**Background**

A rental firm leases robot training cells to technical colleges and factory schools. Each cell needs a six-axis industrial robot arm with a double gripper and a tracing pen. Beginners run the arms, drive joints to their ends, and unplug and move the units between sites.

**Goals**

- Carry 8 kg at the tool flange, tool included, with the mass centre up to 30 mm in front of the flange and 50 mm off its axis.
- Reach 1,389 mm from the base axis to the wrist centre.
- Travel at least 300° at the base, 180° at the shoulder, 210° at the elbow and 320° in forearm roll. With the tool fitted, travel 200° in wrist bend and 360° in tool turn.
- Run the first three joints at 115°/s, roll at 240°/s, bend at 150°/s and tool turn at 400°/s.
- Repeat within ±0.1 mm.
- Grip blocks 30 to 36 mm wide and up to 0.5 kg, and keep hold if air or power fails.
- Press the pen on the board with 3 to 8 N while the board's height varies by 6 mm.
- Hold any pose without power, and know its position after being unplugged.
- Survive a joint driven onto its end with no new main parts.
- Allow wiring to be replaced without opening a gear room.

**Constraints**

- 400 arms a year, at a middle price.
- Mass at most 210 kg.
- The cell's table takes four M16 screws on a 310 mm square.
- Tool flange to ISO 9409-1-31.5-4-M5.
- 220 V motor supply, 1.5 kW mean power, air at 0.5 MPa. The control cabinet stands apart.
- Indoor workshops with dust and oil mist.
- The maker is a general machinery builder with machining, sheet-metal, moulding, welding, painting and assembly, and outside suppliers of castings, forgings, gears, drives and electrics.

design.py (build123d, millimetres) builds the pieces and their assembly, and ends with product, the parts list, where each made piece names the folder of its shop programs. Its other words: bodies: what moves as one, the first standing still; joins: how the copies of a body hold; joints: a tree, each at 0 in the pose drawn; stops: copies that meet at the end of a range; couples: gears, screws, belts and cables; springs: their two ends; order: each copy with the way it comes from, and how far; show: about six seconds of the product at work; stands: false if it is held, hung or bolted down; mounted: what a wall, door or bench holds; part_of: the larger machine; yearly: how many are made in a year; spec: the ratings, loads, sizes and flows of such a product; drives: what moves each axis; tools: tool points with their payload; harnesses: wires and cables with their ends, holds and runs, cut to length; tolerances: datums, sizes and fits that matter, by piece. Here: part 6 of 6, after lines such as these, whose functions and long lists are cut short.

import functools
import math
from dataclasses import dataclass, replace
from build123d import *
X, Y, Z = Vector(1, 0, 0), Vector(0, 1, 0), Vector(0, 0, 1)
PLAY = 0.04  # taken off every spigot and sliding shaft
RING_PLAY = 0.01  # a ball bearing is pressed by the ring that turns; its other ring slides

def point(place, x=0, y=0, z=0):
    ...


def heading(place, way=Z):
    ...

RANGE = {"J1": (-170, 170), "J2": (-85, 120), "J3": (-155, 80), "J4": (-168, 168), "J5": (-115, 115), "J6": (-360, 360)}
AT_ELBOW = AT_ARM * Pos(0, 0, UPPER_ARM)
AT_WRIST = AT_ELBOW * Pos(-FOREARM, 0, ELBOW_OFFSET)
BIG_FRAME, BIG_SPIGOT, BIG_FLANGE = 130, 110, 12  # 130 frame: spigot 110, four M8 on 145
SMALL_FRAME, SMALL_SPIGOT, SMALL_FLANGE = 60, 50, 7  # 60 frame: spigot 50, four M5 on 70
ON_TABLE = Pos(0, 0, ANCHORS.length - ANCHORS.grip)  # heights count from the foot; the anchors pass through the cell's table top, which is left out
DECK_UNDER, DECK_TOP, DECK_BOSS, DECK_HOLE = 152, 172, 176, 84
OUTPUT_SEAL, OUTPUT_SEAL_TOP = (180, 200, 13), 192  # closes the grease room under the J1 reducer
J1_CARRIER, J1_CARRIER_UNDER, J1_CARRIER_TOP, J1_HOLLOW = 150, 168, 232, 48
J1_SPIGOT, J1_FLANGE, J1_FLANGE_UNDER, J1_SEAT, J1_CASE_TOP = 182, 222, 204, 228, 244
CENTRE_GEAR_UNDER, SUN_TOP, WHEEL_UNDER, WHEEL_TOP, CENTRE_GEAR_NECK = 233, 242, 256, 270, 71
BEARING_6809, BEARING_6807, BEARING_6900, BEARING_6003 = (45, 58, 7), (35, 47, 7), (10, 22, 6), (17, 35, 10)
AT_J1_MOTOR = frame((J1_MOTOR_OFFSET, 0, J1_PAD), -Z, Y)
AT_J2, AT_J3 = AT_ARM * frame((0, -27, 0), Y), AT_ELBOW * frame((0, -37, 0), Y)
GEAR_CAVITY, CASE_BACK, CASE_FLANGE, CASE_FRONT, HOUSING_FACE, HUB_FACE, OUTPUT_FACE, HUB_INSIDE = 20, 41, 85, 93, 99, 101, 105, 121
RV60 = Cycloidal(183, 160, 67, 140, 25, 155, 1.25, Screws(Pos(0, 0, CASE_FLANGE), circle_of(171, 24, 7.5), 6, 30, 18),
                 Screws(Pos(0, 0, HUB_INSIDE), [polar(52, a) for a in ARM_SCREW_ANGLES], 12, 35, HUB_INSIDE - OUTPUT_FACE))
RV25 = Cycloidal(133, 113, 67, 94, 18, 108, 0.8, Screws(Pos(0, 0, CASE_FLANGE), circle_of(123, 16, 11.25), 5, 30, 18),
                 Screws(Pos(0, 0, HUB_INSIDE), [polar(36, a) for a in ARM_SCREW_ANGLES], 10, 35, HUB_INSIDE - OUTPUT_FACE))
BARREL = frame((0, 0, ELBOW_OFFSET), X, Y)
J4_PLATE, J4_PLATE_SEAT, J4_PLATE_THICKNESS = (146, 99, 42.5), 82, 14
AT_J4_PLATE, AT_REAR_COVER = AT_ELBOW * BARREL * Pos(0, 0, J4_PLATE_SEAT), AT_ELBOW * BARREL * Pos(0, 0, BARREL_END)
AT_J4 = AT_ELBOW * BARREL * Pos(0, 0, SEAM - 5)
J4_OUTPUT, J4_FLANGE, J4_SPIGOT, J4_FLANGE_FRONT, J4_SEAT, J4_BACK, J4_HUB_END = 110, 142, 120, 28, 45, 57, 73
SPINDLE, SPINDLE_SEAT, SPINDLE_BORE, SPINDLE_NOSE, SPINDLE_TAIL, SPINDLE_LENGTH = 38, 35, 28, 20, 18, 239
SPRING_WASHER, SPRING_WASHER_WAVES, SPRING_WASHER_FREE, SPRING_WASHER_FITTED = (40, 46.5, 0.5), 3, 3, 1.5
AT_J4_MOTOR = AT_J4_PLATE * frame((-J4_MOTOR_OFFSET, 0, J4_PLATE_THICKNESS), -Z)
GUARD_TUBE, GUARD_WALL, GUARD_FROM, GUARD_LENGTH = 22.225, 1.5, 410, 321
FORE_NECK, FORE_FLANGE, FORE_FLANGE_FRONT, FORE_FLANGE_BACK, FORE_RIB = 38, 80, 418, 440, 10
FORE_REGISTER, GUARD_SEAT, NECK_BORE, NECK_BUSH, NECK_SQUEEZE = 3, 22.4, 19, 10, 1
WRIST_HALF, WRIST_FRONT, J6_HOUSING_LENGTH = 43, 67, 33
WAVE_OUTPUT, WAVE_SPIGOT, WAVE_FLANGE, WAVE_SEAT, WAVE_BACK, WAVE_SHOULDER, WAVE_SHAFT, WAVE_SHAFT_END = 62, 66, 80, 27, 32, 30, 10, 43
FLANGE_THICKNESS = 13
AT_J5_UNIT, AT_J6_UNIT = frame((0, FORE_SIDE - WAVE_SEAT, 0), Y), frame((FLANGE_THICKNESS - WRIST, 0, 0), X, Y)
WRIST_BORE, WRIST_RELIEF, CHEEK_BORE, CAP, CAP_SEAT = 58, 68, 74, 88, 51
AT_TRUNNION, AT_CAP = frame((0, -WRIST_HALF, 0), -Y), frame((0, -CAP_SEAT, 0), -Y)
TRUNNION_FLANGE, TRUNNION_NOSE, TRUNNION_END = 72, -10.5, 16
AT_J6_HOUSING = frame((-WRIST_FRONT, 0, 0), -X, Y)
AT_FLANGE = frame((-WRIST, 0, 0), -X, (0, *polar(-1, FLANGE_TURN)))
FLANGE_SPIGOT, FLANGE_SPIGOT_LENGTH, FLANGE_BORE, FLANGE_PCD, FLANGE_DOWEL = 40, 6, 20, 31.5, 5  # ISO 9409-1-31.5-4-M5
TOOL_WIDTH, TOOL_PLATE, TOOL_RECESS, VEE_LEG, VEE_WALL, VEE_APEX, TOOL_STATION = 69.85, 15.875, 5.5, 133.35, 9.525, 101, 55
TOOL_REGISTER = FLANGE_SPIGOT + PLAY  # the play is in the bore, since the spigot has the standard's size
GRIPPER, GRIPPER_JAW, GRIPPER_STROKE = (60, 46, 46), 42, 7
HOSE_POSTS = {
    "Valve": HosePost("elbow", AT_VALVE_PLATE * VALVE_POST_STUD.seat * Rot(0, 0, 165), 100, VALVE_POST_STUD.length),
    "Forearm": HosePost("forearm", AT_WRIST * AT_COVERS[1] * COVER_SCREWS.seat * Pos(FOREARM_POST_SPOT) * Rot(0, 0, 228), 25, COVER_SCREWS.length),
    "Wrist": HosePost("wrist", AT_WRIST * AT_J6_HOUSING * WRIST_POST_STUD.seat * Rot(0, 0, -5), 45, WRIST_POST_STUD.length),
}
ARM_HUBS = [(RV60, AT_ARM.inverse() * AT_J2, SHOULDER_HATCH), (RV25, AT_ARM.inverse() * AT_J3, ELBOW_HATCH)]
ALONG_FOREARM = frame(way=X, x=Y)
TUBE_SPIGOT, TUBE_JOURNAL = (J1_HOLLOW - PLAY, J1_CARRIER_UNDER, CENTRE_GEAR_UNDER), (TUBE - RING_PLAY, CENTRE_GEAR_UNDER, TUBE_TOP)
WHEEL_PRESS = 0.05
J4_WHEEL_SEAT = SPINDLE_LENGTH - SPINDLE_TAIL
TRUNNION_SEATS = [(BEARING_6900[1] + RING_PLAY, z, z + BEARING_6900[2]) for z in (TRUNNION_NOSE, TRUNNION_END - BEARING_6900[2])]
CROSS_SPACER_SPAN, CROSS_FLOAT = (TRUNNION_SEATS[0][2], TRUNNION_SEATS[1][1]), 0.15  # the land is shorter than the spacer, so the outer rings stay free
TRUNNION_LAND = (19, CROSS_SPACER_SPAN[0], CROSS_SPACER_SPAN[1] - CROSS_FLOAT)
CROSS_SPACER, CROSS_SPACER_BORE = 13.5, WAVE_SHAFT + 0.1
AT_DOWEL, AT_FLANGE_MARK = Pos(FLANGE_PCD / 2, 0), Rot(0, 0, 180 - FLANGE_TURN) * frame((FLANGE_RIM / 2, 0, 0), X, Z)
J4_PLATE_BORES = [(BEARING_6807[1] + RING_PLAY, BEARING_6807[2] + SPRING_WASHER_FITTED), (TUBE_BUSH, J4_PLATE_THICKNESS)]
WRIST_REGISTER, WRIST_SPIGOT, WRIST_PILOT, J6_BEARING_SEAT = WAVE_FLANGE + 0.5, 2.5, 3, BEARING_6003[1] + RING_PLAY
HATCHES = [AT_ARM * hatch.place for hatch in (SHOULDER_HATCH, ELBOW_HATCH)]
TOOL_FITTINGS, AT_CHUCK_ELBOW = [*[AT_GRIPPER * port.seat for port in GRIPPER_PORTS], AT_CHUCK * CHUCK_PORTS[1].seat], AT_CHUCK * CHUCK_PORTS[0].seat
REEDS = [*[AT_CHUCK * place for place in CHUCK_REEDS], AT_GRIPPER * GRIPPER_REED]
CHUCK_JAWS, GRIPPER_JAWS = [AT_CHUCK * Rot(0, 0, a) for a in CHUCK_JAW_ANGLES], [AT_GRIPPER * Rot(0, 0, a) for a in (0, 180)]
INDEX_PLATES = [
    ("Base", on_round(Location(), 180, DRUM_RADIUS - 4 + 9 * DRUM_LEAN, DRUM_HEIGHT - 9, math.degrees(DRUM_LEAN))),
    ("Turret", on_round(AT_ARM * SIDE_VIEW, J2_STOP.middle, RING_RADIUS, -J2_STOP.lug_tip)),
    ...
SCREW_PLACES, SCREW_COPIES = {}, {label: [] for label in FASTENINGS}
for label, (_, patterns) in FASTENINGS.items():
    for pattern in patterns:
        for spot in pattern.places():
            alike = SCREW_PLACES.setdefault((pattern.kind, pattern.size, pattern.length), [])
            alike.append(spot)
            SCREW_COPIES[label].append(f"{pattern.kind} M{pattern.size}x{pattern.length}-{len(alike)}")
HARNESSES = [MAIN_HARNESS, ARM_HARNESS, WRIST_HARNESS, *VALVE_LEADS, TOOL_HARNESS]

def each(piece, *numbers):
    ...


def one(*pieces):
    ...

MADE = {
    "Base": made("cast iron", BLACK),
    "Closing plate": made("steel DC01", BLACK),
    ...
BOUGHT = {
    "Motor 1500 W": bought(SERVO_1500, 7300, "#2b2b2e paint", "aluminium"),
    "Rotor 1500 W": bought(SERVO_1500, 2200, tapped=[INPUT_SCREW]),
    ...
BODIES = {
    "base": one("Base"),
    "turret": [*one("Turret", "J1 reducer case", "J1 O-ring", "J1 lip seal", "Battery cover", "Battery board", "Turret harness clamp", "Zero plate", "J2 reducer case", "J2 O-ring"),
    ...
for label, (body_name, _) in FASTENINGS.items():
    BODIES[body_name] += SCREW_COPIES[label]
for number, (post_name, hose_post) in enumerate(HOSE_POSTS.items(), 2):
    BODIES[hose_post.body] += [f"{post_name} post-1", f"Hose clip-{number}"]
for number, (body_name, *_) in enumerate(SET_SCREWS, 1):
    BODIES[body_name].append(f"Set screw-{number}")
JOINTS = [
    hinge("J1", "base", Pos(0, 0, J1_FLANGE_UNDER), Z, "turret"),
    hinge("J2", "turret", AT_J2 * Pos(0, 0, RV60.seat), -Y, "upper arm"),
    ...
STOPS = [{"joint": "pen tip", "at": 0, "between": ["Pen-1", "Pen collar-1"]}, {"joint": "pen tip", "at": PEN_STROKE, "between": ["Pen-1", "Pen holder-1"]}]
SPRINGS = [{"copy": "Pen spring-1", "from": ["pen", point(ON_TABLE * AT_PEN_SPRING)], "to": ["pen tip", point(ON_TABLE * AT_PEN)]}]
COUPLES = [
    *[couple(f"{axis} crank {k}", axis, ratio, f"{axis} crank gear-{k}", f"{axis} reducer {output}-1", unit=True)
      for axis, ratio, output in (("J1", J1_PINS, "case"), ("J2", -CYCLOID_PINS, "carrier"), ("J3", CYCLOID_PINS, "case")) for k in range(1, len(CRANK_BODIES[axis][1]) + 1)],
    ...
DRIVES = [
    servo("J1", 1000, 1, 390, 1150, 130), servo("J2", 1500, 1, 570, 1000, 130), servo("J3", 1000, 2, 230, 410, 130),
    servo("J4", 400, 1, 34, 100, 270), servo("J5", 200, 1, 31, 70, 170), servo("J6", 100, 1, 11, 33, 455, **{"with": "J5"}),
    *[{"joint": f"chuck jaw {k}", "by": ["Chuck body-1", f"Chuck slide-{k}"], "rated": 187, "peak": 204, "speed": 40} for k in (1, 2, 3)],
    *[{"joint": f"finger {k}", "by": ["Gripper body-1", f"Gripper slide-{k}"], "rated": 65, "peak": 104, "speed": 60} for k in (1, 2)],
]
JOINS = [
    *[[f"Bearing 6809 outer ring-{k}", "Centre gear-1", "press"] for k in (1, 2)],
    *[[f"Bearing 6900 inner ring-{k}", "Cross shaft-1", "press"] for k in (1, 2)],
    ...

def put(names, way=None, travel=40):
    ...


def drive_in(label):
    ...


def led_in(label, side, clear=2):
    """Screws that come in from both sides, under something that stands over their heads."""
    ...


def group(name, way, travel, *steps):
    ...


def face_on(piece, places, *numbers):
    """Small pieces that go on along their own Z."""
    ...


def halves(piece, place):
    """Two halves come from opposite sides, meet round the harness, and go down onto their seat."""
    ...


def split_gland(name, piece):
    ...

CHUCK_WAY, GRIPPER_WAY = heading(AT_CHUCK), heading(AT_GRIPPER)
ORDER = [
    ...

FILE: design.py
    *group("connector plate", X, 40, put("Connector plate-1"), put(one("Power socket", "Signal socket"), X), drive_in("sockets"), put("Air inlet-1", X),
           put("Air inlet nut-1", -X), drive_in("earth")),
    drive_in("connector plate"),
    put("Clip spacer-1", Y, 90), put("Harness clip-1", Y, 70), drive_in("hub clip"),
    *halves("Shoulder hub cover", HATCHES[0]), *halves("Elbow hub cover", HATCHES[1]), drive_in("hub covers"),
    *split_gland("tower", "Tower gland half"), *split_gland("shoulder", "Shoulder gland half"), *split_gland("elbow", "Hub gland half"),
    put("Cable clip-1", Z), drive_in("cable clip"), put("Turret harness clamp-1", Y), put("Turret clamp cap-1", Z), drive_in("turret clamp"),
    *group("closing plate", -Z, 90, put("Closing plate-1"), put("Base harness clamp-1", Z), drive_in("base clamp")),
    drive_in("closing plate"),
    *group("battery", -Y, 40, put("Battery cover-1"), put(each("Standoff", 1, 2, 3, 4), -Y), put("Battery board-1", Y), drive_in("battery board")),
    drive_in("battery cover"),
    put("Rear cover-1", X), drive_in("rear cover"), *group("rear gland", X, 40, put("Rear gland half-1"), put("Rear gland half-2", -Z)),
    put("Side cover-1", -Y), drive_in("side cover 1"), put("Side cover-2", Y), drive_in("side cover 2"),
    *face_on("Index plate", [place for _, place in INDEX_PLATES], 1, 2, 3, 4, 5, 7, 6, 8),
    put("Valve plate-1", Z), drive_in("valve plate"),
    *group("valve island", Z, 40, put("Manifold-1"), put(each("Silencer", 1, 2), -X), put("Check valve-1", X), put(each("Solenoid valve", 1, 2, 3), Z), drive_in("valves"),
           put([*each("Push-in fitting", 1, 2, 3, 4), *each("Port plug", 1, 2)], Z), put(each("Valve plug", 1, 2, 3), Z)),
    drive_in("manifold"), put("Terminal box-1", Z), drive_in("terminal box"),
    put("Flange dowel-1", -X), put("Tool plate-1", -X), drive_in("tool plate"),
    *group("tool", -X, 40, put("Tool bracket-1"), put("Hose clip-1", GRIPPER_WAY), drive_in("hose clip"),
           put(["Chuck body-1", *each("Chuck slide", 1, 2, 3)], CHUCK_WAY), drive_in("chuck"),
           put(["Gripper body-1", *each("Gripper slide", 1, 2)], GRIPPER_WAY), drive_in("gripper"),
           put(each("Reed switch", 1, 2), CHUCK_WAY), put("Reed switch-3", -heading(REEDS[2]), 50),
           put(["Elbow fitting-1", "Push-in fitting-7"], heading(AT_CHUCK_ELBOW)), put(each("Push-in fitting", 5, 6), heading(TOOL_FITTINGS[0])),
           *[step for k in (1, 2, 3) for step in (put(f"Chuck jaw-{k}", CHUCK_WAY), drive_in(f"chuck jaw {k}"))],
           *[step for k in (1, 2) for step in (put(f"Gripper finger-{k}", heading(GRIPPER_JAWS[k - 1], X)), drive_in(f"finger {k}"))]),
    drive_in("bracket leg 1"), drive_in("bracket leg 2"),
    *[step for k, (name, post) in enumerate(HOSE_POSTS.items(), 2)
      for step in (put(f"{name} post-1", heading(post.place)), put(f"Hose clip-{k}", heading(post.place)), drive_in(f"{name} post"))],
    *led_in("anchors", Y, 15),
    *group("pen", CHUCK_WAY, 40, put("Pen holder-1"), put("Pen spring-1", CHUCK_WAY, 80), put("Pen-1", CHUCK_WAY, 80), put("Pen collar-1", CHUCK_WAY, 125),
           put("Pen nib-1", CHUCK_WAY)),
]

OPEN, SHUT = {f"finger {k}": GRIPPER_STROKE for k in (1, 2)}, {f"finger {k}": 0 for k in (1, 2)}
SHOW = [
    {"move": {"J1": -40, "J2": 40, "J3": 5, "J4": 0, "J5": 0, "J6": -135, **OPEN}, "seconds": 1.4},
    {"move": SHUT, "seconds": 0.3},
    {"move": {"J1": 0, "J2": 5, "J3": -15, "J4": 90, "J5": 60}, "seconds": 1.0},
    {"move": {"J1": 55, "J2": 35, "J3": 20, "J4": 0, "J5": -10}, "seconds": 1.0},
    {"move": OPEN, "seconds": 0.3},
    {"move": {"J1": 20, "J2": 25, "J3": -5, "J5": 25, "J6": 45}, "seconds": 1.0},
    {"move": {"J1": -20, "J2": 15, "J3": 12, "J5": 18}, "seconds": 1.0},
    {"move": {**dict.fromkeys(RANGE, 0), **SHUT}, "seconds": 1.0},
]


def fit(place, d, z, size="H7", position=0.1):
    return {"at": point(place, z=z), "d": d, "size": size, "position": position, "ra": 1.6}


def shoulder(place, d, z, within):
    """A flat face that sets a length."""
    return {"at": point(place, 0, d / 2, z), "place": within}


def register(place, d, z, face, *others, **close):
    """A piece's datums, which are a seating face and the register beside it, and its close fits."""
    return {"general": "ISO 2768-mK", "datums": [point(place, face[0], 0, face[1]), point(place, d / 2, 0, z)], "features": [fit(place, d, z, **close), *others]}


def motor_register(place, position):
    return fit(place, BIG_SPIGOT, 3.5, position=position)


# The motors' registers of J2 and J3 are finished in one set-up with the reducers' seats, so that the input gears stand within 0.03 of the reducers' axes.
ELBOW_J3, ELBOW_J4, PLATE_MOTOR = AT_ELBOW.inverse() * AT_J3, AT_ELBOW.inverse() * AT_J4, AT_J4_PLATE.inverse() * AT_J4_MOTOR
TOLERANCES = {
    "Base": register(Location(), J1_CARRIER, DECK_TOP - 2, (J1_CARRIER / 2 - 4, J1_CARRIER_UNDER), fit(Location(), OUTPUT_SEAL[1], OUTPUT_SEAL_TOP - 6, "H8")),
    "Turret": register(AT_J2, RV60.spigot, RV60.seat - 8, (RV60.flange / 2 - 2, RV60.seat), motor_register(AT_J2, 0.06),
                       fit(Location(), J1_SPIGOT, J1_SEAT + 8, position=0.07), motor_register(AT_J1_MOTOR, 0.06), position=0.06),
    "Upper arm": register(ARM_HUBS[0][1], RV60.carrier, HUB_FACE + 2, (RV60.carrier / 2 - 4, OUTPUT_FACE), fit(ARM_HUBS[1][1], RV25.carrier, HUB_FACE + 2)),
    "Elbow housing": register(ELBOW_J3, RV25.spigot, RV25.seat - 8, (RV25.flange / 2 - 2, RV25.seat), motor_register(ELBOW_J3, 0.05),
                              fit(ELBOW_J4, J4_SPIGOT, J4_SEAT + 6), shoulder(ELBOW_J4, J4_FLANGE - 4, J4_SEAT, 0.1), shoulder(BARREL, J4_PLATE[1] - 10, J4_PLATE_SEAT, 0.1),
                              position=0.05),
    "Forearm": register(AT_J5_UNIT, WAVE_SPIGOT, WAVE_SEAT - 5, (WAVE_FLANGE / 2, WAVE_SEAT), fit(AT_CAP, CAP, 2), fit(ALONG_FOREARM, J4_OUTPUT, FORE_FLANGE_BACK - 2),
                        fit(ALONG_FOREARM, GUARD_SEAT, GUARD_FROM + 10, "H8")),
    "J4 motor plate": register(Location(), J4_PLATE_BORES[0][0], 4, (30, 0), fit(PLATE_MOTOR, SMALL_SPIGOT, 2, position=0.04),
                               shoulder(Location(), SPRING_WASHER[0], J4_PLATE_BORES[0][1], 0.05), size="H6", position=0.03),
    "Cable tube": {"features": [fit(Location(), TUBE_JOURNAL[0], WHEEL_UNDER, "h6")]},
    "Trunnion": {"features": [*[fit(Location(), d, z + 3, "H6", 0.03) for d, z, _ in TRUNNION_SEATS], *[shoulder(Location(), TRUNNION_LAND[0] + 1, z, 0.04) for z in TRUNNION_LAND[1:]]]},
    "Cross shaft spacer": {"features": [shoulder(Location(), CROSS_SPACER - 1.5, z, 0.02) for z in CROSS_SPACER_SPAN]},
    "Wrist body": register(AT_TRUNNION, WRIST_BORE, -3, (TRUNNION_FLANGE / 2, 0), fit(AT_J5_UNIT, WAVE_OUTPUT, 1), fit(AT_J6_HOUSING, WRIST_REGISTER - PLAY, 1, "h8")),
    "J6 housing": register(Location(), WRIST_REGISTER, 2, (WRIST_HALF - 1, 0)),

    "Tool flange": register(Location(), WAVE_OUTPUT, -FLANGE_THICKNESS - 1, (FLANGE_SPIGOT / 2, -FLANGE_THICKNESS), fit(Location(), FLANGE_SPIGOT, -3, "h8", 0.025),
                            fit(Location(), FLANGE_BORE, -3, position=0.025), fit(AT_DOWEL, FLANGE_DOWEL, -5, position=0.02), position=0.05),
    "Tool plate": register(Location(), TOOL_REGISTER, 3, (10, TOOL_RECESS), fit(AT_DOWEL, FLANGE_DOWEL, 10, position=0.02), position=0.04),
    "Bearing cap": {"features": [fit(Location(), CAP - PLAY, 2, "h7"), fit(Location(), BEARING_6807[1] + RING_PLAY, 4, "H6")]},
    "J4 spindle": {"features": [fit(Location(), SPINDLE_SEAT + 1 + WHEEL_PRESS, J4_WHEEL_SEAT + 5, "h6"),
                                shoulder(Location(), SPINDLE - 1, SPINDLE_NOSE, 0.05), shoulder(Location(), SPINDLE_SEAT + 0.5, SPINDLE_LENGTH - BEARING_6807[2], 0.05)]},
    "J4 gear wheel": {"features": [fit(Location(), SPINDLE_SEAT + 1, 5, "H6")]},
    "together": [["J4 motor plate", "J4 gear case"]],
}

product = {
    "name": "Six-axis industrial robot arm, 8 kg, with double gripper",
    "yearly": 400,
    "pieces": {**{name: {"folder": name.lower().replace(" ", "_"), **piece} for name, piece in MADE.items()}, **BOUGHT},
    "bodies": BODIES,
    "joins": JOINS,
    "joints": JOINTS,
    "stops": STOPS,
    "springs": SPRINGS,
    "couples": COUPLES,
    "drives": DRIVES,
    "tools": [{"on": "Tool flange-1", "at": point(ON_TABLE * AT_WRIST * AT_FLANGE), "payload_kg": 8}],
    "harnesses": HARNESSES,
    "tolerances": TOLERANCES,
    "order": ORDER,
    "show": SHOW,
    "stands": False,  # it is bolted down
    "mounted": ["Base-1", *SCREW_COPIES["anchors"]],
    "part_of": "robot training cell",
    "spec": {"grams": 184000, "volts": 220, "watts": 1500},
}
